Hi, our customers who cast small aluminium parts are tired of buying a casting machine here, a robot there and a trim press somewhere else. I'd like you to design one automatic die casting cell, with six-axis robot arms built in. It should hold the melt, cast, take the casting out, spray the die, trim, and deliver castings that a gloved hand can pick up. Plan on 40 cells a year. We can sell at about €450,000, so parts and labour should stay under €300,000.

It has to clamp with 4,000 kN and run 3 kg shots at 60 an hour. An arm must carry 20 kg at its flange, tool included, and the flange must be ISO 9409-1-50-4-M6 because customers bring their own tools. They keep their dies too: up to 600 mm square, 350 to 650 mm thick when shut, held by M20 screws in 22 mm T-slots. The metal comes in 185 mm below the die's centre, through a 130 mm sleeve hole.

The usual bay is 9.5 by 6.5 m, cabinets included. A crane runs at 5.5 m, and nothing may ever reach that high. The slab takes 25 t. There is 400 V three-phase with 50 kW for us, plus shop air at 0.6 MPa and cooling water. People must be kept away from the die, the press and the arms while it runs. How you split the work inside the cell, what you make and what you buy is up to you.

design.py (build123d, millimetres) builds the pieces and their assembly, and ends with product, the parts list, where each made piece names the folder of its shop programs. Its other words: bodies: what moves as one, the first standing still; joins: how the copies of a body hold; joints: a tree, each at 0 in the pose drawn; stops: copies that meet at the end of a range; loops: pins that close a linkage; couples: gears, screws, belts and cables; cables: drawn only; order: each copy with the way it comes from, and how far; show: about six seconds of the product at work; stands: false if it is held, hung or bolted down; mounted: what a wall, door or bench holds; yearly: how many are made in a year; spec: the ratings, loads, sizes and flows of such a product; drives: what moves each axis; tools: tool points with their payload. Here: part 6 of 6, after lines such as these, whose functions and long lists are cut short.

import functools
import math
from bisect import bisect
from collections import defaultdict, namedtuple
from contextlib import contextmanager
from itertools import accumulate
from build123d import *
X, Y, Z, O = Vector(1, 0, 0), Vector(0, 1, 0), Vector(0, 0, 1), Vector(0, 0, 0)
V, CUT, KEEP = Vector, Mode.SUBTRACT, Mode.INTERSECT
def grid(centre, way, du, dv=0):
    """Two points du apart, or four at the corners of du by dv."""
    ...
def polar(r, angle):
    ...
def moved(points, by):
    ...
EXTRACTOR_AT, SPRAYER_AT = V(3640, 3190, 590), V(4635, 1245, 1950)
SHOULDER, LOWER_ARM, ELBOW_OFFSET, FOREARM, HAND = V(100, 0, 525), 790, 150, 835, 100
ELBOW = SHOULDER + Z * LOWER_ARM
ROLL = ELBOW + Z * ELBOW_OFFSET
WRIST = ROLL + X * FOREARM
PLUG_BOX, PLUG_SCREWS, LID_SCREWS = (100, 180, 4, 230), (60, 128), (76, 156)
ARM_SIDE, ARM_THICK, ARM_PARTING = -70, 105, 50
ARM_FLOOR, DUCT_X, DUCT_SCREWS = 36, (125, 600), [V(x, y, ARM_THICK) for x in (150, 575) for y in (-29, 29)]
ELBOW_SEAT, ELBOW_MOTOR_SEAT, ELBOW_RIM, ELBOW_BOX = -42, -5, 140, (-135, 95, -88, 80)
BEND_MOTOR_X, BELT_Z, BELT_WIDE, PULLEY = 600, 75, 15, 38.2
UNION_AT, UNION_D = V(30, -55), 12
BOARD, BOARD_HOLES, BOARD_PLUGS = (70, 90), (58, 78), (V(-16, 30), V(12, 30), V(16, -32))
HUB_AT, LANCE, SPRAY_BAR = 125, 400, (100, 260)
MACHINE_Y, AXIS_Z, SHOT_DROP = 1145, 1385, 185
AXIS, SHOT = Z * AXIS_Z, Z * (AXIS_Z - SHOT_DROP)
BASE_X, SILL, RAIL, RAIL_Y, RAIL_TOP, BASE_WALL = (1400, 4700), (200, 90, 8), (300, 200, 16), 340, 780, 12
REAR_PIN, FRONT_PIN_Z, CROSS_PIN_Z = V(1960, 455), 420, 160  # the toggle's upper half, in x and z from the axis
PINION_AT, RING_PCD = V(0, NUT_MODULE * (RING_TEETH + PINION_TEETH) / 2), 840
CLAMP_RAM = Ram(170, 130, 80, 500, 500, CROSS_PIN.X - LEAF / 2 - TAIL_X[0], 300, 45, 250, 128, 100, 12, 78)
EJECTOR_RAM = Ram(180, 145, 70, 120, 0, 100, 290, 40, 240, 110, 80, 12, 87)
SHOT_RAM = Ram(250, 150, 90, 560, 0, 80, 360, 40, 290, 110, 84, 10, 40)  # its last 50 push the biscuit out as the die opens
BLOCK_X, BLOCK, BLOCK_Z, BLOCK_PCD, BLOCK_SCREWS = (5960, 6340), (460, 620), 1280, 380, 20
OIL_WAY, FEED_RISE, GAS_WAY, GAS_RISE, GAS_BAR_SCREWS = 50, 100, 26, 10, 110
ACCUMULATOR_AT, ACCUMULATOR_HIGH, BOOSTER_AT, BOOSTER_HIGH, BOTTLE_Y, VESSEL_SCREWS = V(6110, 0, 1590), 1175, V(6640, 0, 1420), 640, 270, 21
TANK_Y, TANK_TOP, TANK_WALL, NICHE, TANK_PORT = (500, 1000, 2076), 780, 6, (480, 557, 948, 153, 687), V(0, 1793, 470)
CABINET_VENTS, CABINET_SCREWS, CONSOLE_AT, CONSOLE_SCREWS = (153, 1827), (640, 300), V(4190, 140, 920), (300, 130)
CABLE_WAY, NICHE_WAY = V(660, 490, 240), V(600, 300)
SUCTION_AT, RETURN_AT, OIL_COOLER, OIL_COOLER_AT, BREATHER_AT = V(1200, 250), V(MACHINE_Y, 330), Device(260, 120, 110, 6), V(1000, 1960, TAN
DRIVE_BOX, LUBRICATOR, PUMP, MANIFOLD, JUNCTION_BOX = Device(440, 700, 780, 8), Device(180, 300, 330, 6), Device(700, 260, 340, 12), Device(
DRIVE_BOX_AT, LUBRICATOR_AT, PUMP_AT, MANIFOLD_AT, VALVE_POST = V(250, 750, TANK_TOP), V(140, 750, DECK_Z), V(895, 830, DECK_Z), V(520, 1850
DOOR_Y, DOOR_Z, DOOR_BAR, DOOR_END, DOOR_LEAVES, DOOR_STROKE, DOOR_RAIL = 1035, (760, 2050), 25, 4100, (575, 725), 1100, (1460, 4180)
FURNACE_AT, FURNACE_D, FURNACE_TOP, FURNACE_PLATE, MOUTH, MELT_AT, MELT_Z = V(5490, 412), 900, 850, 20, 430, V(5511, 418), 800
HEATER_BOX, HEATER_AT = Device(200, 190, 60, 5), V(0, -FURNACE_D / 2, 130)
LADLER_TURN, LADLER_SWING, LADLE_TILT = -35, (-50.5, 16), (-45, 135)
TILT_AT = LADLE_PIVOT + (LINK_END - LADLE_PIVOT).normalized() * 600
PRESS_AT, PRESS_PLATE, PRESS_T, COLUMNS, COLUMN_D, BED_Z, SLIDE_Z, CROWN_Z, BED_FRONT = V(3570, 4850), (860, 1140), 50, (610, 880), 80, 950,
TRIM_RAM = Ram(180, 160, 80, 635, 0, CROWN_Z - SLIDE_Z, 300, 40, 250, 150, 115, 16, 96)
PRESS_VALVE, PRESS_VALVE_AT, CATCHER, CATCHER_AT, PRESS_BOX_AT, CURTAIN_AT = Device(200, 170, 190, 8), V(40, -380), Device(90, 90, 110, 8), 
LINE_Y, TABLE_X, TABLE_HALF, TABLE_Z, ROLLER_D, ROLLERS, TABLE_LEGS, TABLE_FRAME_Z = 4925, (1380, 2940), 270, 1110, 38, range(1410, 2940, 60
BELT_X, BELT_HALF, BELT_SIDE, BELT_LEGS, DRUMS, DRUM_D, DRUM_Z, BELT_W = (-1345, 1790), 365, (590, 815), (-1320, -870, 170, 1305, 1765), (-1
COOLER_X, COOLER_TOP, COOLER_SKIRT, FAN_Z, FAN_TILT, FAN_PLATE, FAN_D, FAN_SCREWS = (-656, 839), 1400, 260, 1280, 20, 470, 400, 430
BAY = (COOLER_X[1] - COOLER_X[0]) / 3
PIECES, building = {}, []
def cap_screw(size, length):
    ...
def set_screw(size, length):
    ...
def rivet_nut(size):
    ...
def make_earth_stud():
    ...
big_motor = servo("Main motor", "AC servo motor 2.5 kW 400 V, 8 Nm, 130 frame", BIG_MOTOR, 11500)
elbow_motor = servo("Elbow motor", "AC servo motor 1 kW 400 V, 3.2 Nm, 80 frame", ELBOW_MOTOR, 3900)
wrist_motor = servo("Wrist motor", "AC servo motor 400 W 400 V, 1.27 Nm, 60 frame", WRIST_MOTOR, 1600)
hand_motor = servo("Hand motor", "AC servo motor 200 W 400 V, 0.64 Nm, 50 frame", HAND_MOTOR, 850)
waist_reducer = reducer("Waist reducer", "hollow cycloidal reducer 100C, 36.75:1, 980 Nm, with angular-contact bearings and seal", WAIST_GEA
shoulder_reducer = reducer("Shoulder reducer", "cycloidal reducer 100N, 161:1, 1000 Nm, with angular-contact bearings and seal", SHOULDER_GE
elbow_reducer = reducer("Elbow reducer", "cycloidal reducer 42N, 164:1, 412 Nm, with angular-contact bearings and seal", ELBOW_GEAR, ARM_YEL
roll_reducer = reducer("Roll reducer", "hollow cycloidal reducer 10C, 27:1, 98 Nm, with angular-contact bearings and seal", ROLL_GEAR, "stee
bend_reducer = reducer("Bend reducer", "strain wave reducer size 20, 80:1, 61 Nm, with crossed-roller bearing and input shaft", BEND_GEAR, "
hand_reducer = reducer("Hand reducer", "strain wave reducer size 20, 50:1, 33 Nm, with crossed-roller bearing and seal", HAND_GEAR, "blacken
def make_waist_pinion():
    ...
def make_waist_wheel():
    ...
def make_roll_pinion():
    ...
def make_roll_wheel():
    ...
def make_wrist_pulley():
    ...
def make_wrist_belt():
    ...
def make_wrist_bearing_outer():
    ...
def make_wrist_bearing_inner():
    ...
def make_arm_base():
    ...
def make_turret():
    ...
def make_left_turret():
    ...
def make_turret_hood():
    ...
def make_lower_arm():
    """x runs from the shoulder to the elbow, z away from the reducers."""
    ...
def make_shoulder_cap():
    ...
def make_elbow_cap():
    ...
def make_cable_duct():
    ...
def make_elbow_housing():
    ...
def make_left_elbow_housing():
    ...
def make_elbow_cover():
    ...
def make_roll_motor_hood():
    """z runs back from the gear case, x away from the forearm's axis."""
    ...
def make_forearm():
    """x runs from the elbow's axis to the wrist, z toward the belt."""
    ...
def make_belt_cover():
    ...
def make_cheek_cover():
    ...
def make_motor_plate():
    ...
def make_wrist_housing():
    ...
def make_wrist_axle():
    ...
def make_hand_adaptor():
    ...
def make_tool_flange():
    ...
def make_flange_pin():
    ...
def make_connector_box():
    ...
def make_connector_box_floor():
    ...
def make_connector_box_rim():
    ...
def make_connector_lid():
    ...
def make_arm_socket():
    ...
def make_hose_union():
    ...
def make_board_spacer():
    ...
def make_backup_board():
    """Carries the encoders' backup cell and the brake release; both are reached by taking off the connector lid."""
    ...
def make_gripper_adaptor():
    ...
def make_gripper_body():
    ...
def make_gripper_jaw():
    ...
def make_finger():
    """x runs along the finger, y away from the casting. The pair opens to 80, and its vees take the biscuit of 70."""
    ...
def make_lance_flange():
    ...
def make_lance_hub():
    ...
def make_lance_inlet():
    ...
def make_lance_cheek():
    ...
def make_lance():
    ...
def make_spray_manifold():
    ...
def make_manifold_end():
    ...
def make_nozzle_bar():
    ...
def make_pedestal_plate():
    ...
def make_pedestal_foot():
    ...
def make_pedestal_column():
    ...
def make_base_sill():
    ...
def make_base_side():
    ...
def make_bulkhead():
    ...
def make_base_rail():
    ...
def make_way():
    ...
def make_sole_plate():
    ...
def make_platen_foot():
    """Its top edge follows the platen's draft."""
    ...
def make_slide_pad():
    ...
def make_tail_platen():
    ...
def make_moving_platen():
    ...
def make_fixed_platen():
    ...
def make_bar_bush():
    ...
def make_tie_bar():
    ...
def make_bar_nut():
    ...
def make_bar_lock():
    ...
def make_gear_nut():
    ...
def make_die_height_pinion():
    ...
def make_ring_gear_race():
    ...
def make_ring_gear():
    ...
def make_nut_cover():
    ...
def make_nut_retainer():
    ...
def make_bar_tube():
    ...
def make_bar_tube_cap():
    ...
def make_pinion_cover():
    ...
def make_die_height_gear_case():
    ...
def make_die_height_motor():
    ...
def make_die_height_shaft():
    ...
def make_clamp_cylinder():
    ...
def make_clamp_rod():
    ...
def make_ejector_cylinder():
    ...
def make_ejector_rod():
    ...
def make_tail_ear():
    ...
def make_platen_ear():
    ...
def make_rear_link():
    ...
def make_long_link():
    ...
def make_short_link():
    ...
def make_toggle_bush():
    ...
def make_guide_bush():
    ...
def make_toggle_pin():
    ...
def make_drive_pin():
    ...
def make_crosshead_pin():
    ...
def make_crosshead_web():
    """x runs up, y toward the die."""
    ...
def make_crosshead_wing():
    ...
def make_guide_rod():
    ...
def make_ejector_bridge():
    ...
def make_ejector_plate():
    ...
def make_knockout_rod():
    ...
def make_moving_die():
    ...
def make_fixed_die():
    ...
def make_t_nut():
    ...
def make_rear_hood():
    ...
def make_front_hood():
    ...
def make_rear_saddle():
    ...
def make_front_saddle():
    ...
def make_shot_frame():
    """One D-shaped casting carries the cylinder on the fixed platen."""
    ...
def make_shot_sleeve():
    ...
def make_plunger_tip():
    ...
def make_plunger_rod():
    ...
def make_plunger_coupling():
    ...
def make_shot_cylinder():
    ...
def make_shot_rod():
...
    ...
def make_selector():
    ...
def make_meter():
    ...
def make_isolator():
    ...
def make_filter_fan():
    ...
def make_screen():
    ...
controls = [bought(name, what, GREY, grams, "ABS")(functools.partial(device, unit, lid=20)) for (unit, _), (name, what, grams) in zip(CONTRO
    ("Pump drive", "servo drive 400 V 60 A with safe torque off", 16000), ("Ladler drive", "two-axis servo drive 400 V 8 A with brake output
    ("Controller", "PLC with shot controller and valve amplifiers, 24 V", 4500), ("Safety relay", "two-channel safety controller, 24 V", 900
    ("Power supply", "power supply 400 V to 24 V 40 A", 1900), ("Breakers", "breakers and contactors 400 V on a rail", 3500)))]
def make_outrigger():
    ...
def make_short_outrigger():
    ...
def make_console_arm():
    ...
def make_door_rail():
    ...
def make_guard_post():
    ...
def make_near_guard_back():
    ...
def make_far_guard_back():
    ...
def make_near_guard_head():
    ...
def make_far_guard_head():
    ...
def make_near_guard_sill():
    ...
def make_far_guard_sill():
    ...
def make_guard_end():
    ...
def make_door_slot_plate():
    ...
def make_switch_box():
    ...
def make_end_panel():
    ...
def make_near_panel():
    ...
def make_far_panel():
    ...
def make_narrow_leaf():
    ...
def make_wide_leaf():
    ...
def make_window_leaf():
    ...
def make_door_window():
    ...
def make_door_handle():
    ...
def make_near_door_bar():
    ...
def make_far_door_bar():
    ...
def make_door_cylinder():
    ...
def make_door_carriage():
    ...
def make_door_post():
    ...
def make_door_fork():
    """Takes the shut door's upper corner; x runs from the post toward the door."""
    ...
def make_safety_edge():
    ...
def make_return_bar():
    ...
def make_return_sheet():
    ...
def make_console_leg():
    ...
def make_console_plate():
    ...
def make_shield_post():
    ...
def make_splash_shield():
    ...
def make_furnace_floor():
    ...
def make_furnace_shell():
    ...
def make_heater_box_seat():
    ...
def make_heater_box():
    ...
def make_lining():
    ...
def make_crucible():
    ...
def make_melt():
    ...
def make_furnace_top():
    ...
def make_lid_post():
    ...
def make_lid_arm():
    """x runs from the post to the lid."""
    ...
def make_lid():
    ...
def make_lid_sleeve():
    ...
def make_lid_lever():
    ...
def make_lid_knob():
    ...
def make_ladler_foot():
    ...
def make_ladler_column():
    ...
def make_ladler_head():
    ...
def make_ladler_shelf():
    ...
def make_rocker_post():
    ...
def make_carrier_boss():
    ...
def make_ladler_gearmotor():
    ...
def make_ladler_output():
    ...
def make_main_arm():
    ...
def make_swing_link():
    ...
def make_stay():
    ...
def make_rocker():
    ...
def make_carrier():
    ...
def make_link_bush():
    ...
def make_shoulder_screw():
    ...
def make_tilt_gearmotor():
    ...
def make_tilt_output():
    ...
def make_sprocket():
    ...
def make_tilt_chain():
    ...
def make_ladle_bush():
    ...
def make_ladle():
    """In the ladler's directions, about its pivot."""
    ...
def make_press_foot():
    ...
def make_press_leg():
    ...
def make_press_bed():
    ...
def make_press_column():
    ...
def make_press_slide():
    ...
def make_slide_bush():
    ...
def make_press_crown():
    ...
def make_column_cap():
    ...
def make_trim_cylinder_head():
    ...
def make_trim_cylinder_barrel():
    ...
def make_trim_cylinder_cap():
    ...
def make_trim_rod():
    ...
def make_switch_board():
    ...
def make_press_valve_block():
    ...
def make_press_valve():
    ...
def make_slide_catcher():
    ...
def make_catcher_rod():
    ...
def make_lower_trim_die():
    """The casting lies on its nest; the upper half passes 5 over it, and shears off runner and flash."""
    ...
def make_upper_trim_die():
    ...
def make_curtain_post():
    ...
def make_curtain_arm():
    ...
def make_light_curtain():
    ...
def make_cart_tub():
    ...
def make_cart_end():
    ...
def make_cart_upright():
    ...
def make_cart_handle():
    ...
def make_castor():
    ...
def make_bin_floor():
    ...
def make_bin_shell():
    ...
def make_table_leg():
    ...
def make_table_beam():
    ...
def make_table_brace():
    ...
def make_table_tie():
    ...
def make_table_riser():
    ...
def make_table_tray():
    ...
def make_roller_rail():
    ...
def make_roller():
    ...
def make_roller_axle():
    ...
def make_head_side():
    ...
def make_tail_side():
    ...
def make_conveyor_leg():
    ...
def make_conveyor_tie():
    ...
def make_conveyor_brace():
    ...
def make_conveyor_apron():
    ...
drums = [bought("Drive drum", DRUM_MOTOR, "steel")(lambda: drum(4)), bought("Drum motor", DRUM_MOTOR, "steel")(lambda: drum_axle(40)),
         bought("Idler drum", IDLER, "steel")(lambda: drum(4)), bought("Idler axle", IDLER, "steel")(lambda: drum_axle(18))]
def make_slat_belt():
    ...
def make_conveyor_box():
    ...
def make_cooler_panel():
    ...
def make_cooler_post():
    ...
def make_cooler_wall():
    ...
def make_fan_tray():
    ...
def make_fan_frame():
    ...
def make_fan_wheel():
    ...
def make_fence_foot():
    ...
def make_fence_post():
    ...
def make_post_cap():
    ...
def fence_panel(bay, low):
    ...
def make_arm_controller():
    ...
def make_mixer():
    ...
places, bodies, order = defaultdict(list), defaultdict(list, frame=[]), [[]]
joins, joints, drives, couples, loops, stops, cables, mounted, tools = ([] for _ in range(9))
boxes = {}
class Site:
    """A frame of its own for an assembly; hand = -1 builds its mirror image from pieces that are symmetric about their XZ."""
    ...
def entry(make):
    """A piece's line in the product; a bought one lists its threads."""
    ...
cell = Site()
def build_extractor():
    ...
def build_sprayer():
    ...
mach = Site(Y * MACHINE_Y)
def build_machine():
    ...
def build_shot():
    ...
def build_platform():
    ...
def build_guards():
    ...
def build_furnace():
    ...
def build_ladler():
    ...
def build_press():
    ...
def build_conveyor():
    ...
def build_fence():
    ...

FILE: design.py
# Electrics. Each cable carries its own earth core; cabinet, door, machine, furnace, ladler and conveyor each have an earth stud.
# Rails
#   400 V 3~, 125 A: works supply, through the isolator and the breakers in the cabinet.
#   24 V DC, 40 A: power supply in the cabinet; feeds the PLC, safety relay, console, valves, sensors and filter fans.
#   Arms: 400 V 3~, 10 A each, to the two arm controllers, which give 24 V 6 A for the brakes; a 3 V cell on the backup board keeps the encoders.
# Loads, their drivers and cables
#   Pump motor 22 kW, 60 A peak: pump drive, 4 x 16 mm2 and encoder pair.
#   Ladler 1.5 kW and tilt 200 W, with brakes and encoders: ladler drive and its brake outputs, hybrid cables 4 x 1.5 + 2 x 0.75 mm2 + pair.
#   Arm axes 1 to 6, 2.5 kW to 200 W, 18 A peak, with brakes and encoders: arm controller, floor cable, socket, then the harness through axes 1 and 4.
#   Clamp, ejector, die height, shot, trim and door valves, 24 V 2 A each, and the cylinders' position sensors: PLC, multicore cables to the junction boxes.
#   Gripper and spray valves, 24 V: the arm controllers; the gripper's two cores lie in its hose's sleeve
#   Heaters 12.5 kW, 18 A: contactor, thermostat and cut-out in the heater box, 4 x 4 mm2.
#   Drum motor 370 W and three fans of 180 W: inverter and contactor in the conveyor box, 4 x 2.5 mm2.
#   Both stop buttons, the doors' safety edges and switches and the light curtain: two channels to the safety relay, which takes torque off every drive, drops the brakes and blocks the oil.

def wire_arm(arm, foot, box, to_tool):
    sleeve_, duct_y = "#b8ae14 plastic", ARM_SIDE - ARM_THICK - 12
    duct = [V(SHOULDER.X, duct_y, SHOULDER.Z + x) for x in DUCT_X]
    sockets = grid(Z * (PLUG_BOX[3] - 9), Z, 0, 124)
    for plug, socket in zip(BOARD_PLUGS, (sockets[0], *sockets)):
        at = V(plug.X, -plug.Y, PLUG_BOX[3] - 6)
        box.cable(4, at, at - Z * 15, (at + socket) / 2 - Z * 28, socket - Z * 14, socket)
    inlet = lambda k, x, y: [box, sockets[k], sockets[k] - Z * 50, V(-22 + x, y, 70), V(-22 + x, y, -10), foot, (-60, y, 150 + x)]
    rise = lambda x, y: [arm, (x, y, 180), (x, y, 215), "turret", (x, y, 320)]
    arm.cable(12, *inlet(1, 8, 7), *rise(0, 9), (-10, 22, 400), (-36, 36, 470), (-50, 50, 490))
    arm.cable(12, *inlet(1, -6, 10), *rise(9, 0), (5, 50, 385), (50, 140, 410), (100, 165, 470))
    arm.cable(16, *inlet(0, 0, -8), *rise(0, -9), (-20, -60, 385), (-35, -150, 470), "lower arm", (10, duct_y - 18, 580), duct[0] - V(12, 2, 45), duct[0] - Z * 5, duct[0] + Z * 30, duct[1], finish=sleeve_)
    arm.cable(44, "lower arm", duct[1] + V(10, -8, 0), duct[1] + V(60, -12, 40), (300, -130, 1220), "elbow", (340, 0, 1320), (280, 72, 1345), ELBOW + V(ELBOW_BOX[1], 76, 30), finish="#2c2c2e plastic")
    inside = [ELBOW + V(*q) for q in ((100, 76, 30), (72, 78, 32), (40, 95, 52), (-20, 95, 54))]
    arm.cable(10, "elbow", *inside[:2], ELBOW + V(55, 105, 12), ELBOW + V(30, 108, 0))
    up = [ELBOW + V(*q) for q in ((-66, 72, 52), (-75, 65, 80), (-75, 65, 104))]
    arm.cable(10, "elbow", *inside, *up, ELBOW + V(-66, 68, 130))
    wrist = [ROLL + V(*q) for q in ((-92, 62, -14), (-95, 38, 0), (-70, 6, 0), (-20, 0, 0), (110, 0, 0))]
    arm.cable(10, "elbow", *inside, *up, *wrist, "forearm", ROLL + X * 300, ROLL + V(500, 10, 0), ROLL + V(BEND_MOTOR_X - 20, 36, 0))
    cheek = [ROLL + V(*q) for q in ((300, 0, 8), (520, 0, 34), (630, 0, 37), (676, 22, 10), (687, 56, 0), (720, 65, 0), (800, 66, 0), (FOREARM - 4, 58, 0))]
    arm.cable(6, "elbow", *inside, *up, *wrist, "forearm", *cheek, "wrist", WRIST + Y * 38, WRIST + V(-6, 22, 0))
    union = UNION_AT + Z * (PLUG_BOX[3] + 10)
    feed = [box, union, union - Z * 70, V(-32, -5, 70), V(-32, -5, -10), foot, (-60, -5, 135), *rise(-12, 0), (-38, -55, 385), (-52, -150, 470), "lower arm", (-8, duct_y - 18, 580)]
    conduit = [duct[0] - V(24, 2, 45), duct[0] - V(12, 0, 5), duct[0] + V(-12, 0, 30), duct[1] - X * 12, duct[1] + V(0, -8, 30), duct[1] + V(55, -12, 48), (300, -130, 1228), "elbow", (340, 0, 1328), (305, 62, 1360)]
    hose = [ROLL + V(*q) for q in ((250, 70, -45), (380, 75, 20), (470, 85, 75), (560, 85, 40), (700, 95, -30), (FOREARM + 20, 120, -50))]
    arm.cable(8, *feed, *conduit, "forearm", *hose, "hand", *to_tool)


def port(copy, way, *shift):
    """A cable's end on a face of a unit, and the point to which it leaves straight."""
    at = boxes[copy].center() + V(*(size * part / 2 for size, part in zip(boxes[copy].size, way))) + V(*shift)
    return [at, at + way * 35]


def wire(d, start, *route, finish="black rubber"):
    """From one port, along points, to another."""
    cell.cable(d, *start, *route[:-1], *route[-1][::-1], finish=finish)


def wire_cabinet():
    pump, ladler, plc, safety, supply, breakers = (f"{make.name}-1" for make in controls)
    left, right = lambda z, y=420: V(110, y, z), lambda z, y=420: V(720, y, z)
    signal = "#2f55b4 plastic"
    wire(24, port("Isolator-1", Y), (200, 260, 1120), port(breakers, Z, -170))
    wire(22, port(breakers, -Z, -170), port(pump, Z, 0, 40))
    wire(10, port(breakers, -Z, 170), port(ladler, Z))
    wire(8, port(breakers, Z, 170), port(supply, -Z))
    wire(6, port(supply, Z, -30), port(plc, -Z, 160), finish=signal)
    wire(6, port(supply, -Z, -40), (410, 425, 1370), port(safety, -Z, 40), finish=signal)
    wire(6, port(safety, Z), port(plc, -Z, -190), finish=signal)
    wire(6, port(safety, -Z, -40), left(1340), left(800), port(pump, Z, -70, 60), finish=signal)
    wire(6, port(safety, -Z, 20), (410, 330, 1300), (520, 330, 700), port(ladler, Z, -60, -40), finish=signal)
    wire(6, port(plc, -Z, -140, -40), left(1600, 400), left(820, 400), port(pump, Z, -70, 20), finish=signal)
    wire(6, port(plc, -Z, 190, -40), right(1600, 400), right(700, 400), port(ladler, Z, 60), finish=signal)
    wire(6, port(safety, -Z, -20), (220, 300, 1320), (280, 140, 1230), port("Stop button-1", Y), finish=signal)
    for k, key in enumerate(("Selector-1", "Green button-1", "Red button-1", "Black button-1")):
        wire(4, port(plc, -Z, 20 * k - 90), left(1600, 300 - 6 * k), left(1400 - 6 * k, 160), port(key, Y)[1] + Y * 40, port(key, Y), finish=signal)
    for k in (1, 2):
        wire(6, port(breakers, Z, 20 * k - 140), (300, 340 + 8 * k, 1200), port(f"Meter-{k}", Y)[1] + V(0, 60, -30), port(f"Meter-{k}", Y))
    for k, (side, way) in enumerate(((left, X), (left, X), (right, -X), (right, -X)), 1):
        fan = port(f"Filter fan-{k}", way)
        wire(4, port(supply, Z, 10 * k), V(side(0).X, 330, 1620), side(fan[0].Z + 60, 330), fan, finish=signal)
    for k, key in enumerate(copy for copy in boxes if "button" in copy and "Stop" not in copy and boxes[copy].min.X > CONSOLE_AT.X):
        start, end = port("Screen-1", Y, 8 * k - 124, 0, -80), port(key, Y)
        wire(4, start, start[1] + V(0, 15, -30), end[1] + V(0, 25, 30), end, finish=signal)


def hose_pair(site, d, apart, *route):
    """Both lines of a cylinder or motor; apart: how far the second lies from the first, and from its end."""
    site.cable(d, *route)
    site.cable(d, *[q if isinstance(q, str) else V(q) + apart[0] for q in route[:-2]], *moved(route[-2:], apart[1]))


def build_piping():
    """Oil: tank, pump, manifold, the rams and motor, and back through the cooler. Air and release agent: to the doors and both arms."""
    oil, (x, y, z) = 50, MANIFOLD_AT + V(-230, 0, 190)
    cell.cable(oil, (SUCTION_AT.X, 930, SUCTION_AT.Y), (SUCTION_AT.X, 960, SUCTION_AT.Y), (SUCTION_AT.X, TANK_Y[1], SUCTION_AT.Y))
    cell.cable(oil, (600, y - 100, 950), (620, 1680, 950), (690, 1400, 860), (720, 1050, 860), (720, 940, 780), (720, 900, 650), (720, 865, 425))
    cell.cable(oil, (x, y - 60, z), (x - 150, y - 60, z), (-150, y - 58, 800), (-190, TANK_PORT.Y, 560), TANK_PORT - X * 70, TANK_PORT)
    cell.cable(25, (500, 1950, 830), (520, 2030, 830), (720, 2050, 830), OIL_COOLER_AT + V(-200, 10, 60), OIL_COOLER_AT + V(-OIL_COOLER.w / 2, 0, 60))
    for k in (0, 1):  # cooling water, from the works
        start = OIL_COOLER_AT + V(60 * k, OIL_COOLER.h / 2, 50)
        cell.cable(20, start, start + Y * 60, start + V(0, 130, -80), start + V(0, 135, -250), start + V(0, 135, -start.Z))
    cell.cable(oil, (x, y + 60, z), (x - 150, y + 60, z), (-120, 1760, 1000), (-60, 1480, 1060), (350, 1330, 1250), "tail", (640, 1290, 1370), (760, MACHINE_Y + 80, AXIS_Z))
    cell.cable(oil, (560, y - 100, 900), (480, 1660, 900), (120, 1620, 920), (100, 1430, 1010), (500, 1400, 1300), "tail", (1020, 1380, 1480), (1250, 1300, 1450), (1300, MACHINE_Y + 75, 1410))
    hose_pair(mach, 25, (Z * 28, X * -40), (620, 745, 1000), (720, 745, 1000), (900, 660, 1100), "tail", (1060, 250, 1780), (1060, 130, AXIS_Z + PINION_AT.Y - 20), (1060, 48, AXIS_Z + PINION_AT.Y))
    hose_pair(mach, 25, (Z * 28, X * 190), (620, 700, 975), (720, 700, 975), (1000, 700, 975), (1500, 680, 900), (2200, 620, 1000), "platen", (2640, 430, 1290), (2660, 170, AXIS_Z), (2660, 88, AXIS_Z))
    through = lambda y: [(5800, y - 200, 330), (5000, y, 330), (1800, y, 330)]
    mach.cable(oil, (6390, -330, 1140), (6380, -330, 1020), (6200, -330, 600), *through(0), (BASE_X[0], 0, RETURN_AT.Y))
    mach.cable(32, (6460, -340, 1140), (6450, -330, 1000), (6230, -270, 560), *through(60), (1600, 60, 450), (1480, 60, 740), (1330, 70, 815), (900, 200, 815), (780, 500, 815), (680, 535, 820), (560, 545, 830), (540, 605, 830))
    mach.cable(oil, (5330, 120, SHOT.Z), (5330, 230, SHOT.Z), (5450, 310, SHOT.Z - 30), (6350, 310, SHOT.Z - 30), (6480, 240, SHOT.Z), (6480, 135, SHOT.Z))
    valve, floor = PRESS_AT + PRESS_VALVE_AT + Z * CROWN_Z, [(1700, 1850, 30), (2300, 2200, 15), (2750, 2400, 15), (2750, 4000, 15), (3000, 4170, 15)]
    hose_pair(cell, 25, (V(-26, 0, 26), Z * 40), (580, 1950, 900), (620, 2040, 900), (1350, 2060, 900), (1620, 1960, 760), (1680, 1880, 400), *floor, (3050, 4230, 200), (3050, 4230, 1950), (3200, 4290, 2130), valve + V(-200, -20, 110), valve + V(-100, -20, 110))
    site = Site(PRESS_AT)
    site.cable(25, PRESS_VALVE_AT + V(0, 80, CROWN_Z + 120), (40, -190, CROWN_Z + 160), (20, -140, CROWN_Z + 400), (0, -135, CROWN_Z + 780), (0, -95, CROWN_Z + 850))
    site.cable(25, PRESS_VALVE_AT + V(-40, 80, CROWN_Z + 55), (0, -190, CROWN_Z + 55), (0, -85, CROWN_Z + 52))
    cell.cable(6, LUBRICATOR_AT + V(LUBRICATOR.w / 2, 40, 230), (330, 760, 320), *(V(NICHE[0] + x, NICHE_WAY.X + 7, NICHE_WAY.Y) for x in (-40, 10, 50)), (570, 680, 420), (570, 720, 900), "tail", (1300, 560, 1400), (1800, 560, 1750), (1900, 640, 1900), (REAR_PIN.X, 790, 1905), (REAR_PIN.X, 830, 1850), (REAR_PIN.X, 865, AXIS_Z + REAR_PIN.Y))

    air = lambda z: port("Air unit-1", Y, 0, 0, z)
    behind = [(4400, 2030, 1900), (4740, 1900, 1000)]
    cell.cable(16, *air(-200), *behind, (4750, 1900, 0))  # from the works
    wire(10, air(-160), (4300, 2050, 1800), (4250, 2100, 780), (4150, 2120, 725), (3800, 2150, 722), port("Door cylinder-2", X))
    wire(10, air(-120), *moved(behind, V(0, 20, 0)), (4740, 1700, 720), (4740, 560, 720), (4250, 420, 720), (4100, 200, 720), (3800, 140, 722), port("Door cylinder-1", X))
    wire(10, port("Air unit-1", X, -32, 0, -100), (4520, 1890, 2110), port("Spray valves-1", Y, 75, 0, -50))
    unions = [port(f"Hose union-{k}", way) for k, way in ((1, -Y), (2, -X))]
    wire(8, port("Spray valves-1", -Y, 75, 0, -170), SPRAYER_AT + V(200, 300, 40), SPRAYER_AT + V(230, 100, 45), SPRAYER_AT + V(215, -250, 50), SPRAYER_AT + V(130, -470, 170), unions[0])
    wire(8, air(-80), (4330, 2060, 1900), (4300, 2080, 600), (4250, 2350, 10), (3200, 2750, 10), (3100, 3050, 200), (3100, 3120, 720), unions[1])
    cell.cable(16, (6345, 2800, 200), (6100, 2700, 15), (5000, 1950, 15), (4780, 1850, 600), (4760, 1800, 1900), (4650, 1755, 2200))


def build_wiring():
    """Runs that lie on the floor here go in floor ducts at the works."""
    build_piping()
    wire_cabinet()
    # Out of the cabinet: three thick cables in the middle of the cable way, and the others round them.
    def out(k, unit, x):
        slot = CABLE_WAY + (polar(19, 120 * k) if k < 3 else polar(46, 25 * k)).rotate(Axis.X, 90)
        start = port(unit, -Z, x, 20)
        trunk = [V(780 - 5 * k, 300 + 8 * k, z) for z in (start[1].Z - 50, 400)] if start[0].Z > 900 else []
        return [*start, *trunk, slot + V(0, -110, 20), slot - Y * 20, slot + Y * 40]

    along = lambda k, end: [(900, max(470 + 16 * k, 520), 110), (1100, 470 + 16 * k, 15), (end, 470 + 16 * k, 15)]
    cell.cable(32, *out(0, "Isolator-1", 0), (900, 530, 150), (1000, 400, 60), (1020, 380, 0))
    cell.cable(30, *out(1, "Pump drive-1", 0), (690, 640, 420), (720, 780, 410))
    to_console = lambda x: [(4200 + x, 380, 200), (4242 + x, 235, 600), (4242 + x, 235, 960)]
    wire(30, out(2, "Controller-1", 0), *along(0, 4000), *to_console(-5), (4242, 280, 1100), (4260, 280, 1620), port("Screen-1", Y, -80))
    wire(8, out(3, "Safety relay-1", 0), *along(2, 4000), *to_console(16), port("Stop button-2", Y))
    cell.cable(20, *out(4, "Pump drive-1", 60), (600, 640, 600), (600, 880, 740), (600, 900, 830), (540, 880, 900), (DRIVE_BOX_AT.X + DRIVE_BOX.w / 2, 880, 900))
    cell.cable(6, *out(5, "Controller-1", 30), *(V(NICHE[0] + x, NICHE_WAY.X, NICHE_WAY.Y) for x in (50, 10, -40)), (300, 750, 300), LUBRICATOR_AT + V(LUBRICATOR.w / 2, 0, 210))
    cell.cable(14, *out(6, "Breakers-1", 0), *along(3, 4500), (4950, 200, 15), (5250, -90, 30), (5400, -70, 120))
    heater = FURNACE_AT + HEATER_AT
    cell.cable(14, heater - Y * 20, heater + Y * 20)
    ladler = Site(MELT_AT, LADLER_TURN)
    climb = [(-730, 160, 30), (-645, 160, 130), (-640, 160, 1250), (-640, 110, 1350), (-610, 82, 1400), (-520, 82, 1400), (-470, 130, 1400)]
    cell.cable(14, *out(7, "Ladler drive-1", 0), *along(4, 4760), (4880, 700, 15), *map(ladler.point, climb))
    ladler.cable(10, (-400, 130, 1530), (-400, 125, 1600), (-540, 20, 1740), (-570, -5, 1830), (-570, -5, 1870))
    cell.cable(14, *out(8, "Controller-1", 60), (640, 640, 600), (600, 900, 780), (600, 1010, 815), (740, 1500, 800), (740, 1950, 810), (700, 1980, 1000), (700, 1870, 1500), (700, 1870, 1570), (670, 1870, 1590))
    under = lambda x: [*port("Junction box-1", -Z, x, -80), (610 + x, 1700, 1405), (610 + x, 1670, 1370), (610 + x, 1670, 1300)]
    wire(8, under(-30), port("Clamp valve-1", -Y))
    wire(8, port("Junction box-1", -Z, 0, 80), (570, 2020, 1410), (525, 2080, 1380), port("Switch box-1", -Z))
    wire(8, port("Switch box-1", Z), port("Switch box-2", -Z))
    cell.cable(6, *under(0), (620, 1560, 1280), "tail", (760, 1400, 1400), (900, MACHINE_Y + 75, AXIS_Z))
    cell.cable(6, *under(30), (660, 1670, 1150), (720, 1690, 1070), (850, 1800, 1035), (1000, 1845, 1030), (1500, 1825, 930), (2200, 1765, 1030), "platen", (2700, 1565, 1330), (2720, MACHINE_Y + 85, AXIS_Z))
    wire(10, out(9, "Controller-1", 90), *along(5, 4720), (4790, 700, 15), (4850, 1100, 200), (5000, 1105, 330), (5800, 905, 330), (6200, 775, 600), (6320, 715, 1000), (6340, 760, 1500), port("Shot valve pilot-1", -X))
    wire(8, port("Shot valve pilot-1", X), port("Shot valve pilot-2", -X))
    mast = PRESS_AT + CURTAIN_AT + X * 42
    crown = [mast + V(-20, 40, 2010), (4250, 4900, 2010), (3950, 4960, 2050)]
    cell.cable(14, *out(10, "Controller-1", 120), *along(6, 4740), (4820, 700, 15), (4820, 2300, 15), (4420, 4300, 15), mast + V(30, -30, 60), mast + Z * 160, mast + Z * 1950, *crown)
    cell.cable(6, *port("Light curtain-2", Z), (4205, 5140, 1980), (4190, 5080, 2030), (3950, 5000, 2050))
    wire(6, out(15, "Safety relay-1", 20), *along(-1, 3900), (4040, 220, 300), (4085, 160, 700), (4100, 125, 770), port("Safety edge-1", -Z))
    wire(6, out(16, "Controller-1", 150), *along(-2, 1900), (2050, 220, 300), (2080, 165, 690), port("Door cylinder-1", -X))
    under_guard = lambda y: [(490, y, 1200), (490, y, 560), (700, y, 490), (2000, y, 490)]
    wire(6, port("Switch box-1", -Z, 0, -30), *under_guard(2130), (2080, 2125, 690), port("Door cylinder-2", -X))
    wire(6, port("Switch box-1", -Z, 0, -50), *under_guard(2115), (3950, 2115, 490), (4080, 2125, 700), (4100, 2160, 770), port("Safety edge-2", -Z))
    earth = "#7fae2a plastic"
    stud = lambda k, way: port(f"Earth stud-{k}", way)
    wire(6, port("Breakers-1", -Z, 190), stud(2, -Y), finish=earth)
    wire(6, stud(2, -Y), (690, 250, 740), stud(3, Y), finish=earth)
    wire(6, stud(2, -Y), (690, 280, 720), CABLE_WAY + V(20, -190, 160), CABLE_WAY - Y * 20, CABLE_WAY + Y * 40, stud(1, Z), finish=earth)
    wire(4, port("Heater box-1", Z, 60), stud(4, Z), finish=earth)
    ladler.cable(4, (-300, 180, 1530), (-295, 182, 1560), (-270, 190, 1572), (-266, 208, 1570), finish=earth)
    wire(4, port("Conveyor box-1", X, -20), stud(6, -Y), finish=earth)
    cell.cable(6, *port("Light curtain-1", Z), (4205, 4455, 1980), (4215, 4520, 2025), (4225, 4840, 2010), (3950, 4900, 2050))
    wire(8, port("Junction box-3", -Y, -60), (3740, 4620, 2200), port("Press valve block-1", Z))
    cell.cable(6, *port("Junction box-3", -Y, 60), (3900, 4640, 2050), (3900, 4580, 2050))
    cell.cable(14, *out(11, "Breakers-1", 40), *along(7, 4720), (4780, 700, 15), (4780, 2300, 15), (4100, 3950, 15), (2900, 4000, 15), (1900, 4540, 15),
               (1850, 4620, 120), (1800, 4645, 330), (-900, 4645, 330), (-1000, 4580, 400), (-1000, 4500, 520), (-1000, 4500, 620))  # clipped behind the conveyor's brace
    drum_end = port("Drum motor-1", -Y)[0]
    cell.cable(10, drum_end - Y * 12, drum_end)
    for k, y in enumerate((4700, 4050, 3000)):  # the arm controllers and the mixer
        cell.cable(14, *out(12 + k, "Breakers-1", 70 + 25 * k), *along(8 + k, 4700), (4840 + 16 * k, 720, 15), (4840 + 16 * k, 2000, 15), (6000, y - 500, 15), (6250, y, 120), (6345, y, 200))
    for k in range(3):
        x, y = COOLER_X[0] + (k + 0.5) * BAY, LINE_Y - BELT_HALF - 10
        cell.cable(8, (-1000, 4500, 810), (-940, y - 20, 850), (-800, y, 850 - 10 * k), (x - 80, y, 850 - 10 * k), (x - 20, y, 920), (x - 20, y, 1410), (x - 20, y + 30, 1440), (x - 20, LINE_Y - 80, 1380), (x - 14, LINE_Y, FAN_Z + 28))
    ladler.cable(10, (-330, 110, 1530), (-330, 120, 2000), (-270, -20, 2150), "ladler arm", (-340, -110, 1900), "swing link", (-200, -130, 1830), "carrier", (60, -20, 1850), (TILT_AT.X, 50, TILT_AT.Y + 20))
    plug = EXTRACTOR_AT + V(-415, 0, 190)
    for y in (-62, 62):
        cell.cable(20, plug + Y * y, plug + V(-80, y, -20), plug + V(-190, y, -400), (3000, 3500 + y, 15), (4000, 3760 + y, 15), (6000, 4400 + y, 15), (6345, 4500 + y, 200))
        deck = [SPRAYER_AT + V(*q) for q in ((y, -415, 190), (y, -470, 150), (y + 30, -440, 70), (y + 110, -340, 25 + y / 5), (215 + y / 4, -200, 40), (250 + y / 4, 50, 35), (290 + y / 4, 200, -20))]
        cell.cable(20, *deck, (4990 + y, 1600, 1500), (5100 + y, 1800, 60), (5500, 2600 + y, 15), (6000, 3700 + y, 15), (6345, 3850 + y, 200))
    cell.cable(8, (6345, 3980, 200), (6000, 3600, 15), (5020, 1970, 15), (4795, 1865, 600), (4775, 1815, 1900), (4650, 1755, 2150))


def copies(make):
    return [place * make() for place in places[make.name]]


if __name__ == "__main__":
    build_machine()
    build_shot()
    build_guards()
    build_platform()
    build_sprayer()
    build_furnace()
    build_ladler()
    build_extractor()
    build_press()
    build_conveyor()
    build_fence()
    build_wiring()
    assembly = Compound(children=[
        *copies(make_base_sill),  # Base sill
        *copies(make_bulkhead),  # Bulkhead
        *copies(make_base_rail),  # Base rail
        *copies(make_base_side),  # Base side
        *copies(make_outrigger),  # Outrigger
        *copies(make_short_outrigger),  # Short outrigger
        *copies(make_console_arm),  # Console arm
        *copies(make_long_plinth),  # Long plinth
        *copies(make_short_plinth),  # Short plinth
        *copies(make_cross_plinth),  # Cross plinth
        *copies(make_deck),  # Deck
        *copies(make_suction_side),  # Suction side
        *copies(make_tank_side),  # Tank side
        *copies(make_tank_front),  # Tank front
        *copies(make_tank_back),  # Tank back
        *copies(make_niche_wall),  # Niche wall
        *copies(make_tank_lid),  # Tank lid
        *copies(make_tank_socket),  # Tank socket
        *copies(make_breather),  # Breather
        *copies(make_earth_stud),  # Earth stud
        *copies(rivet_nut(8)),  # Rivet nut M8
        *copies(rivet_nut(10)),  # Rivet nut M10
        *copies(make_oil_cooler),  # Oil cooler
        *copies(cap_screw(6, 10)),  # Screw M6x10
        *copies(make_valve_post),  # Valve post
        *copies(make_valve_roof),  # Valve roof
        *copies(make_junction_box),  # Junction box
        *copies(cap_screw(6, 14)),  # Screw M6x14
        *copies(make_clamp_manifold),  # Clamp manifold
        *copies(make_clamp_valve),  # Clamp valve
        *copies(cap_screw(10, 20)),  # Screw M10x20
        *copies(make_drive_box),  # Drive box
        *copies(cap_screw(8, 16)),  # Screw M8x16
        *copies(rivet_nut(12)),  # Rivet nut M12
        *copies(make_pump),  # Pump
        *copies(cap_screw(12, 20)),  # Screw M12x20
        *copies(make_lubricator),  # Lubricator
        *copies(make_way),  # Way
        *copies(cap_screw(12, 45)),  # Screw M12x45
        *copies(make_fixed_platen),  # Fixed platen
        *copies(make_platen_foot),  # Platen foot
        *copies(make_sole_plate),  # Sole plate
        *copies(make_bar_bush),  # Bar bush
        *copies(make_shot_sleeve),  # Shot sleeve

        *copies(make_t_nut),  # T-nut
        *copies(make_fixed_die),  # Fixed die
        *copies(cap_screw(20, 70)),  # Screw M20x70
        *copies(cap_screw(16, 60)),  # Screw M16x60
        *copies(make_tail_platen),  # Tail platen
        *copies(make_tail_ear),  # Tail ear
        *copies(make_toggle_bush),  # Toggle bush
        *copies(make_pinion_cover),  # Pinion cover
        *copies(make_rear_saddle),  # Rear saddle
        *copies(make_slide_pad),  # Slide pad
        *copies(make_crosshead_wing),  # Crosshead wing
        *copies(make_crosshead_web),  # Crosshead web
        *copies(make_guide_bush),  # Guide bush
        *copies(make_guide_rod),  # Guide rod
        *copies(cap_screw(20, 150)),  # Screw M20x150
        *copies(make_clamp_cylinder),  # Clamp cylinder
        *copies(make_clamp_rod),  # Clamp rod
        *copies(cap_screw(20, 80)),  # Screw M20x80
        *copies(cap_screw(12, 70)),  # Screw M12x70
        *copies(make_moving_platen),  # Moving platen
        *copies(make_platen_ear),  # Platen ear
        *copies(make_front_saddle),  # Front saddle
        *copies(make_ejector_bridge),  # Ejector bridge
        *copies(make_ejector_cylinder),  # Ejector cylinder
        *copies(make_ejector_rod),  # Ejector rod
        *copies(make_ejector_plate),  # Ejector plate
        *copies(make_knockout_rod),  # Knockout rod
        *copies(cap_screw(12, 50)),  # Screw M12x50
        *copies(cap_screw(20, 110)),  # Screw M20x110
        *copies(make_moving_die),  # Moving die
        *copies(make_short_link),  # Short link
        *copies(make_crosshead_pin),  # Crosshead pin
        *copies(make_rear_link),  # Rear link
        *copies(make_drive_pin),  # Drive pin
        *copies(make_toggle_pin),  # Toggle pin
        *copies(make_long_link),  # Long link
        *copies(make_tie_bar),  # Tie bar
        *copies(make_bar_nut),  # Bar nut
        *copies(make_bar_lock),  # Bar lock
        *copies(cap_screw(12, 150)),  # Screw M12x150
        *copies(make_ring_gear_race),  # Ring gear race
        *copies(make_ring_gear),  # Ring gear
        *copies(cap_screw(12, 80)),  # Screw M12x80
        *copies(make_gear_nut),  # Gear nut
        *copies(make_nut_cover),  # Nut cover
        *copies(make_nut_retainer),  # Nut retainer
        *copies(make_bar_tube),  # Bar tube
        *copies(make_bar_tube_cap),  # Bar tube cap
        *copies(cap_screw(12, 180)),  # Screw M12x180
        *copies(make_die_height_gear_case),  # Die height gear case
        *copies(make_die_height_motor),  # Die height motor
        *copies(make_die_height_shaft),  # Die height shaft
        *copies(make_die_height_pinion),  # Die height pinion
        *copies(make_front_hood),  # Front hood
        *copies(cap_screw(5, 8)),  # Screw M5x8
        *copies(make_rear_hood),  # Rear hood
        *copies(make_shot_frame),  # Shot frame
        *copies(cap_screw(20, 100)),  # Screw M20x100
        *copies(make_plunger_coupling),  # Plunger coupling
        *copies(make_plunger_rod),  # Plunger rod
        *copies(make_plunger_tip),  # Plunger tip
        *copies(make_shot_cylinder),  # Shot cylinder
        *copies(make_shot_rod),  # Shot rod
        *copies(cap_screw(10, 40)),  # Screw M10x40
        *copies(make_stand_plate),  # Stand plate
        *copies(make_stand_leg),  # Stand leg
        *copies(make_shot_block),  # Shot block
        *copies(cap_screw(16, 45)),  # Screw M16x45
        *copies(cap_screw(20, 140)),  # Screw M20x140
        *copies(make_intensifier),  # Intensifier
        *copies(make_shot_valve),  # Shot valve
        *copies(make_shot_valve_pilot),  # Shot valve pilot
        *copies(make_shot_accumulator),  # Shot accumulator
        *copies(make_booster_accumulator),  # Booster accumulator
        *copies(make_gas_bar),  # Gas bar
        *copies(make_gas_bar_cap),  # Gas bar cap
        *copies(cap_screw(16, 100)),  # Screw M16x100
        *copies(make_gas_bottle),  # Gas bottle
        *copies(make_gas_valve),  # Gas valve
        *copies(make_small_gas_bottle),  # Small gas bottle
        *copies(make_door_rail),  # Door rail
        *copies(make_door_cylinder),  # Door cylinder
        *copies(make_door_carriage),  # Door carriage
        *copies(cap_screw(8, 65)),  # Screw M8x65
        *copies(make_guard_post),  # Guard post
        *copies(make_near_guard_sill),  # Near guard sill
        *copies(make_near_guard_head),  # Near guard head
        *copies(make_near_guard_back),  # Near guard back
        *copies(make_guard_end),  # Guard end
        *copies(make_door_slot_plate),  # Door slot plate
        *copies(make_end_panel),  # End panel
        *copies(make_near_panel),  # Near panel
        *copies(make_near_door_bar),  # Near door bar
        *copies(make_narrow_leaf),  # Narrow leaf
        *copies(make_window_leaf),  # Window leaf
        *copies(make_door_window),  # Door window
        *copies(make_door_handle),  # Door handle
        *copies(cap_screw(6, 40)),  # Screw M6x40
        *copies(make_door_post),  # Door post
        *copies(make_door_fork),  # Door fork
        *copies(make_safety_edge),  # Safety edge
        *copies(make_return_bar),  # Return bar
        *copies(make_return_sheet),  # Return sheet
        *copies(make_far_guard_sill),  # Far guard sill
        *copies(make_far_guard_head),  # Far guard head
        *copies(make_far_guard_back),  # Far guard back
        *copies(make_far_panel),  # Far panel
        *copies(make_far_door_bar),  # Far door bar
        *copies(make_wide_leaf),  # Wide leaf
        *copies(rivet_nut(5)),  # Rivet nut M5
        *copies(make_switch_box),  # Switch box
        *copies(cap_screw(5, 12)),  # Screw M5x12
        *copies(make_console_leg),  # Console leg
        *copies(make_console_plate),  # Console plate
        *copies(make_shield_post),  # Shield post
        *copies(make_splash_shield),  # Splash shield
        *copies(make_cabinet_wrap),  # Cabinet wrap
        *copies(make_cabinet_side),  # Cabinet side
        *copies(grommets[0]),  # Grommet 110
        *copies(rivet_nut(6)),  # Rivet nut M6
        *copies(controls[0]),  # Pump drive
        *copies(controls[1]),  # Ladler drive
        *copies(controls[2]),  # Controller
        *copies(controls[3]),  # Safety relay
        *copies(controls[4]),  # Power supply
        *copies(controls[5]),  # Breakers
        *copies(make_filter_fan),  # Filter fan
        *copies(make_cabinet_door),  # Cabinet door
        *copies(make_stop_button),  # Stop button
        *copies(make_green_button),  # Green button
        *copies(make_red_button),  # Red button
        *copies(make_black_button),  # Black button
        *copies(make_meter),  # Meter
        *copies(make_isolator),  # Isolator
        *copies(make_selector),  # Selector
        *copies(make_console_wrap),  # Console wrap
        *copies(make_console_side),  # Console side
        *copies(grommets[1]),  # Grommet 46
        *copies(make_console_door),  # Console door
        *copies(make_screen),  # Screen
        *copies(make_platform),  # Platform
        *copies(make_platform_strip),  # Platform strip
        *copies(make_platform_gusset),  # Platform gusset
        *copies(cap_screw(20, 65)),  # Screw M20x65
        *copies(make_air_unit),  # Air unit
        *copies(make_spray_valves),  # Spray valves
        *copies(cap_screw(8, 20)),  # Screw M8x20
        *copies(make_left_turret),  # Left turret
        *copies(waist_reducer[0]),  # Waist reducer case
        *copies(waist_reducer[1]),  # Waist reducer output
        *copies(waist_reducer[2]),  # Waist reducer input
        *copies(make_waist_wheel),  # Waist wheel
        *copies(cap_screw(10, 35)),  # Screw M10x35
        *copies(make_arm_base),  # Arm base
        *copies(big_motor[0]),  # Main motor stator
        *copies(big_motor[1]),  # Main motor rotor
        *copies(big_motor[2]),  # Main motor brake
        *copies(big_motor[3]),  # Main motor encoder
        *copies(make_waist_pinion),  # Waist pinion
        *copies(shoulder_reducer[0]),  # Shoulder reducer case
        *copies(shoulder_reducer[1]),  # Shoulder reducer output
        *copies(cap_screw(8, 35)),  # Screw M8x35
        *copies(shoulder_reducer[2]),  # Shoulder reducer input
        *copies(set_screw(6, 8)),  # Set screw M6x8
        *copies(set_screw(4, 6)),  # Set screw M4x6
        *copies(make_turret_hood),  # Turret hood
        *copies(cap_screw(6, 30)),  # Screw M6x30
        *copies(make_lower_arm),  # Lower arm
        *copies(make_left_elbow_housing),  # Left elbow housing
        *copies(elbow_reducer[0]),  # Elbow reducer case
        *copies(elbow_reducer[1]),  # Elbow reducer output
        *copies(make_shoulder_cap),  # Shoulder cap
        *copies(cap_screw(8, 30)),  # Screw M8x30
        *copies(make_elbow_cap),  # Elbow cap
        *copies(make_cable_duct),  # Cable duct
        *copies(elbow_motor[0]),  # Elbow motor stator
        *copies(elbow_motor[1]),  # Elbow motor rotor
        *copies(elbow_motor[2]),  # Elbow motor brake
        *copies(elbow_motor[3]),  # Elbow motor encoder
        *copies(elbow_reducer[2]),  # Elbow reducer input
        *copies(cap_screw(6, 20)),  # Screw M6x20
        *copies(make_elbow_cover),  # Elbow cover
        *copies(roll_reducer[0]),  # Roll reducer case
        *copies(roll_reducer[1]),  # Roll reducer output
        *copies(roll_reducer[2]),  # Roll reducer input
        *copies(make_roll_wheel),  # Roll wheel
        *copies(wrist_motor[0]),  # Wrist motor stator
        *copies(wrist_motor[1]),  # Wrist motor rotor
        *copies(wrist_motor[2]),  # Wrist motor brake
        *copies(wrist_motor[3]),  # Wrist motor encoder
        *copies(make_roll_pinion),  # Roll pinion
        *copies(cap_screw(5, 16)),  # Screw M5x16
        *copies(make_roll_motor_hood),  # Roll motor hood
        *copies(cap_screw(4, 14)),  # Screw M4x14
        *copies(make_forearm),  # Forearm
        *copies(cap_screw(5, 20)),  # Screw M5x20
        *copies(make_wrist_housing),  # Wrist housing
        *copies(bend_reducer[0]),  # Bend reducer case
        *copies(bend_reducer[1]),  # Bend reducer output
        *copies(bend_reducer[2]),  # Bend reducer input
        *copies(cap_screw(4, 20)),  # Screw M4x20
        *copies(make_wrist_bearing_outer),  # Wrist bearing outer
        *copies(make_wrist_bearing_inner),  # Wrist bearing inner
        *copies(make_wrist_axle),  # Wrist axle
        *copies(make_wrist_pulley),  # Wrist pulley
        *copies(make_motor_plate),  # Motor plate
        *copies(cap_screw(5, 14)),  # Screw M5x14
        *copies(make_wrist_belt),  # Wrist belt
        *copies(make_belt_cover),  # Belt cover
        *copies(cap_screw(4, 45)),  # Screw M4x45
        *copies(make_cheek_cover),  # Cheek cover
        *copies(cap_screw(4, 18)),  # Screw M4x18
        *copies(make_hand_adaptor),  # Hand adaptor
        *copies(hand_motor[0]),  # Hand motor stator
        *copies(hand_motor[1]),  # Hand motor rotor
        *copies(hand_motor[2]),  # Hand motor brake
        *copies(hand_motor[3]),  # Hand motor encoder
        *copies(hand_reducer[2]),  # Hand reducer input
        *copies(cap_screw(4, 10)),  # Screw M4x10
        *copies(hand_reducer[0]),  # Hand reducer case
        *copies(hand_reducer[1]),  # Hand reducer output
        *copies(cap_screw(4, 30)),  # Screw M4x30
        *copies(make_tool_flange),  # Tool flange
        *copies(make_flange_pin),  # Flange pin
        *copies(make_connector_box_floor),  # Connector box floor
        *copies(make_connector_box),  # Connector box
        *copies(make_connector_box_rim),  # Connector box rim
        *copies(make_connector_lid),  # Connector lid
        *copies(make_arm_socket),  # Arm socket
        *copies(make_hose_union),  # Hose union
        *copies(make_board_spacer),  # Board spacer
        *copies(make_backup_board),  # Backup board
        *copies(cap_screw(3, 14)),  # Screw M3x14
        *copies(make_lance_flange),  # Lance flange
        *copies(make_lance_hub),  # Lance hub
        *copies(make_lance_inlet),  # Lance inlet
        *copies(make_lance),  # Lance
        *copies(make_lance_cheek),  # Lance cheek
        *copies(make_spray_manifold),  # Spray manifold
        *copies(make_manifold_end),  # Manifold end
        *copies(make_nozzle_bar),  # Nozzle bar
        *copies(cap_screw(5, 25)),  # Screw M5x25
        *copies(make_furnace_floor),  # Furnace floor
        *copies(make_furnace_shell),  # Furnace shell
        *copies(make_heater_box_seat),  # Heater box seat
        *copies(make_lining),  # Lining
        *copies(make_crucible),  # Crucible
        *copies(make_melt),  # Melt
        *copies(make_furnace_top),  # Furnace top
        *copies(make_lid_post),  # Lid post
        *copies(make_heater_box),  # Heater box
        *copies(make_lid_arm),  # Lid arm
        *copies(make_lid),  # Lid
        *copies(make_lid_sleeve),  # Lid sleeve
        *copies(make_lid_lever),  # Lid lever
        *copies(make_lid_knob),  # Lid knob
        *copies(make_ladler_foot),  # Ladler foot
        *copies(make_ladler_column),  # Ladler column
        *copies(make_ladler_head),  # Ladler head
        *copies(make_ladler_shelf),  # Ladler shelf
        *copies(make_rocker_post),  # Rocker post
        *copies(make_ladler_gearmotor),  # Ladler gearmotor
        *copies(make_ladler_output),  # Ladler output
        *copies(make_main_arm),  # Main arm
        *copies(make_carrier),  # Carrier
        *copies(make_carrier_boss),  # Carrier boss
        *copies(make_ladle_bush),  # Ladle bush
        *copies(make_ladle),  # Ladle
        *copies(make_tilt_gearmotor),  # Tilt gearmotor
        *copies(make_tilt_output),  # Tilt output
        *copies(cap_screw(6, 25)),  # Screw M6x25
        *copies(make_sprocket),  # Sprocket
        *copies(make_tilt_chain),  # Tilt chain
        *copies(make_swing_link),  # Swing link
        *copies(make_link_bush),  # Link bush
        *copies(make_shoulder_screw),  # Shoulder screw
        *copies(make_stay),  # Stay
        *copies(make_rocker),  # Rocker
        *copies(make_pedestal_foot),  # Pedestal foot
        *copies(make_pedestal_column),  # Pedestal column
        *copies(make_pedestal_plate),  # Pedestal plate
        *copies(make_turret),  # Turret
        *copies(make_elbow_housing),  # Elbow housing
        *copies(make_gripper_adaptor),  # Gripper adaptor
        *copies(make_gripper_body),  # Gripper body
        *copies(make_gripper_jaw),  # Gripper jaw
        *copies(make_finger),  # Finger
        *copies(make_press_foot),  # Press foot
        *copies(make_press_leg),  # Press leg
        *copies(make_press_bed),  # Press bed
        *copies(make_press_column),  # Press column
        *copies(make_lower_trim_die),  # Lower trim die
        *copies(make_press_slide),  # Press slide
        *copies(make_slide_bush),  # Slide bush
        *copies(make_press_crown),  # Press crown
        *copies(make_switch_board),  # Switch board
        *copies(make_column_cap),  # Column cap
        *copies(cap_screw(20, 200)),  # Screw M20x200
        *copies(make_trim_cylinder_head),  # Trim cylinder head
        *copies(make_trim_cylinder_barrel),  # Trim cylinder barrel
        *copies(make_trim_cylinder_cap),  # Trim cylinder cap
        *copies(make_trim_rod),  # Trim rod
        *copies(cap_screw(16, 75)),  # Screw M16x75
        *copies(make_upper_trim_die),  # Upper trim die
        *copies(make_press_valve_block),  # Press valve block
        *copies(make_press_valve),  # Press valve
        *copies(make_catcher_rod),  # Catcher rod
        *copies(make_slide_catcher),  # Slide catcher
        *copies(make_fence_foot),  # Fence foot
        *copies(make_curtain_post),  # Curtain post
        *copies(make_curtain_arm),  # Curtain arm
        *copies(make_light_curtain),  # Light curtain
        *copies(make_castor),  # Castor
        *copies(make_cart_tub),  # Cart tub
        *copies(make_cart_end),  # Cart end
        *copies(make_cart_upright),  # Cart upright
        *copies(make_cart_handle),  # Cart handle
        *copies(make_bin_floor),  # Bin floor
        *copies(make_bin_shell),  # Bin shell
        *copies(make_conveyor_leg),  # Conveyor leg
        *copies(make_conveyor_tie),  # Conveyor tie
        *copies(make_conveyor_brace),  # Conveyor brace
        *copies(make_head_side),  # Head side
        *copies(make_tail_side),  # Tail side
        *copies(drums[0]),  # Drive drum
        *copies(drums[1]),  # Drum motor
        *copies(drums[2]),  # Idler drum
        *copies(drums[3]),  # Idler axle
        *copies(make_slat_belt),  # Slat belt
        *copies(make_conveyor_apron),  # Conveyor apron
        *copies(make_cooler_post),  # Cooler post
        *copies(make_cooler_panel),  # Cooler panel
        *copies(make_cooler_wall),  # Cooler wall
        *copies(make_fan_tray),  # Fan tray
        *copies(make_fan_frame),  # Fan frame
        *copies(make_fan_wheel),  # Fan wheel
        *copies(make_conveyor_box),  # Conveyor box
        *copies(make_table_leg),  # Table leg
        *copies(make_table_brace),  # Table brace
        *copies(make_table_tie),  # Table tie
        *copies(make_table_beam),  # Table beam
        *copies(make_table_tray),  # Table tray
        *copies(make_table_riser),  # Table riser
        *copies(make_roller_rail),  # Roller rail
        *copies(make_roller_axle),  # Roller axle
        *copies(make_roller),  # Roller
        *copies(make_fence_post),  # Fence post
        *copies(make_post_cap),  # Post cap
        *copies(fence_panel(865, 130)),  # Fence panel 805x1870
        *copies(cap_screw(6, 35)),  # Screw M6x35
        *copies(fence_panel(1020, 1100)),  # Fence panel 960x900
        *copies(fence_panel(1440, 1550)),  # Fence panel 1380x450
        *copies(fence_panel(735, 130)),  # Fence panel 675x1870
        *copies(fence_panel(1185, 130)),  # Fence panel 1125x1870
        *copies(make_arm_controller),  # Arm controller
        *copies(make_mixer),  # Mixer
    ])

# One cycle: open and eject, take the casting out, spray and ladle, trim, close, pour and shoot.
def pose(arm, *angles):
    return {f"{arm} {axis}": angle for axis, angle in enumerate(angles, 1)}


tucked = lambda turn: pose("extractor", turn, -25, 55, 0, 60, 0)
jaws = lambda shut: {"extractor left jaw": shut, "extractor right jaw": shut}
cooling = lambda k: {"conveyor": 60 * k, "fan 1": 400 * k, "fan 2": 400 * k, "fan 3": 400 * k}
cycle = [
    {"clamp": CLAMP_RAM.stroke, "far door": DOOR_STROKE, "near door": DOOR_STROKE, **tucked(-90), **pose("sprayer", 20, 0, 0, 15, 0, 25)},
    {"ejector": EJECTOR_RAM.stroke, **pose("extractor", -90, 15, 30, 0, -45, 90), "ladler": 10},
    {**pose("extractor", -90, 70, -56, 0, -14, 90), **jaws(20), **pose("sprayer", 0, 16, 54, 0, -70, 0)},
    {"ejector": 0, **pose("extractor", -90, 15, 30, 0, -45, 90), "ladler": 0},
    {**tucked(-90), **pose("sprayer", 0, 67, 38, 0, -105, 0)},
    {**tucked(92), "extractor 4": 40, **pose("sprayer", 0, 16, 54, 0, -70, 0)},
    {**pose("extractor", 92, 34, 10, 0, -44, 0), **jaws(0), **pose("sprayer", 0, 0, 0, 0, 0, 0), "ladler": -27, "ladle tilt": 29},
    {**tucked(92), "clamp": 0, "far door": 0, "near door": 0, "ladler": LADLER_SWING[0], "ladle tilt": 52},
    {"trim": TRIM_RAM.stroke, "ladle tilt": LADLE_TILT[1]},
    {"shot": SHOT_RAM.stroke - 50, "trim": 0, "ladle tilt": 52, **pose("extractor", 0, 0, 0, 0, 0, 0)},
    {"shot": 0, "ladler": 0, "ladle tilt": 0},
]

flow = lambda of, bar, bore, start, end: {"of": of, "bar": bar, "bore": bore, "in": list(start), "out": list(end)}
block_back, gas_top = mach.point(SHOT + X * (BLOCK_X[1] - 10)), mach.point(ACCUMULATOR_AT + Z * (ACCUMULATOR_HIGH + 10))
lance_top = SPRAYER_AT + V(-WRIST.X - HAND - HUB_AT, 0, WRIST.Z + 50)
flows = [flow("oil", 140, 45, mach.point(ACCUMULATOR_AT - Z * 10), block_back + Z * FEED_RISE), flow("oil", 250, 45, block_back, mach.point(SHOT + X * (BLOCK_X[0] + 10))),
         flow("nitrogen", 140, 6, gas_top + Y * BOTTLE_Y, gas_top), flow("release agent", 6, 6, lance_top, lance_top + V(SPRAY_BAR[0] / 2 - 3, 0, -90 - LANCE - SPRAY_BAR[0] / 2))]

product = {
    "name": "Automatic 400-tonne die casting cell",
    "yearly": 40,
    "pieces": {name: entry(PIECES[name]) for name in places},
    "bodies": bodies, "joins": joins, "joints": joints, "stops": stops, "loops": loops, "couples": couples,
    "drives": drives, "tools": tools, "cables": cables, "order": order[0],
    "show": [{"move": {**move, **cooling(k)}, "seconds": 0.7} for k, move in enumerate(cycle, 1)],
    "stands": False, "mounted": mounted,
    "spec": {"volts": 400, "watts": 50000, "size": [8300, 5700, 3500], "flows": flows,
             "grams": 19000000},
}
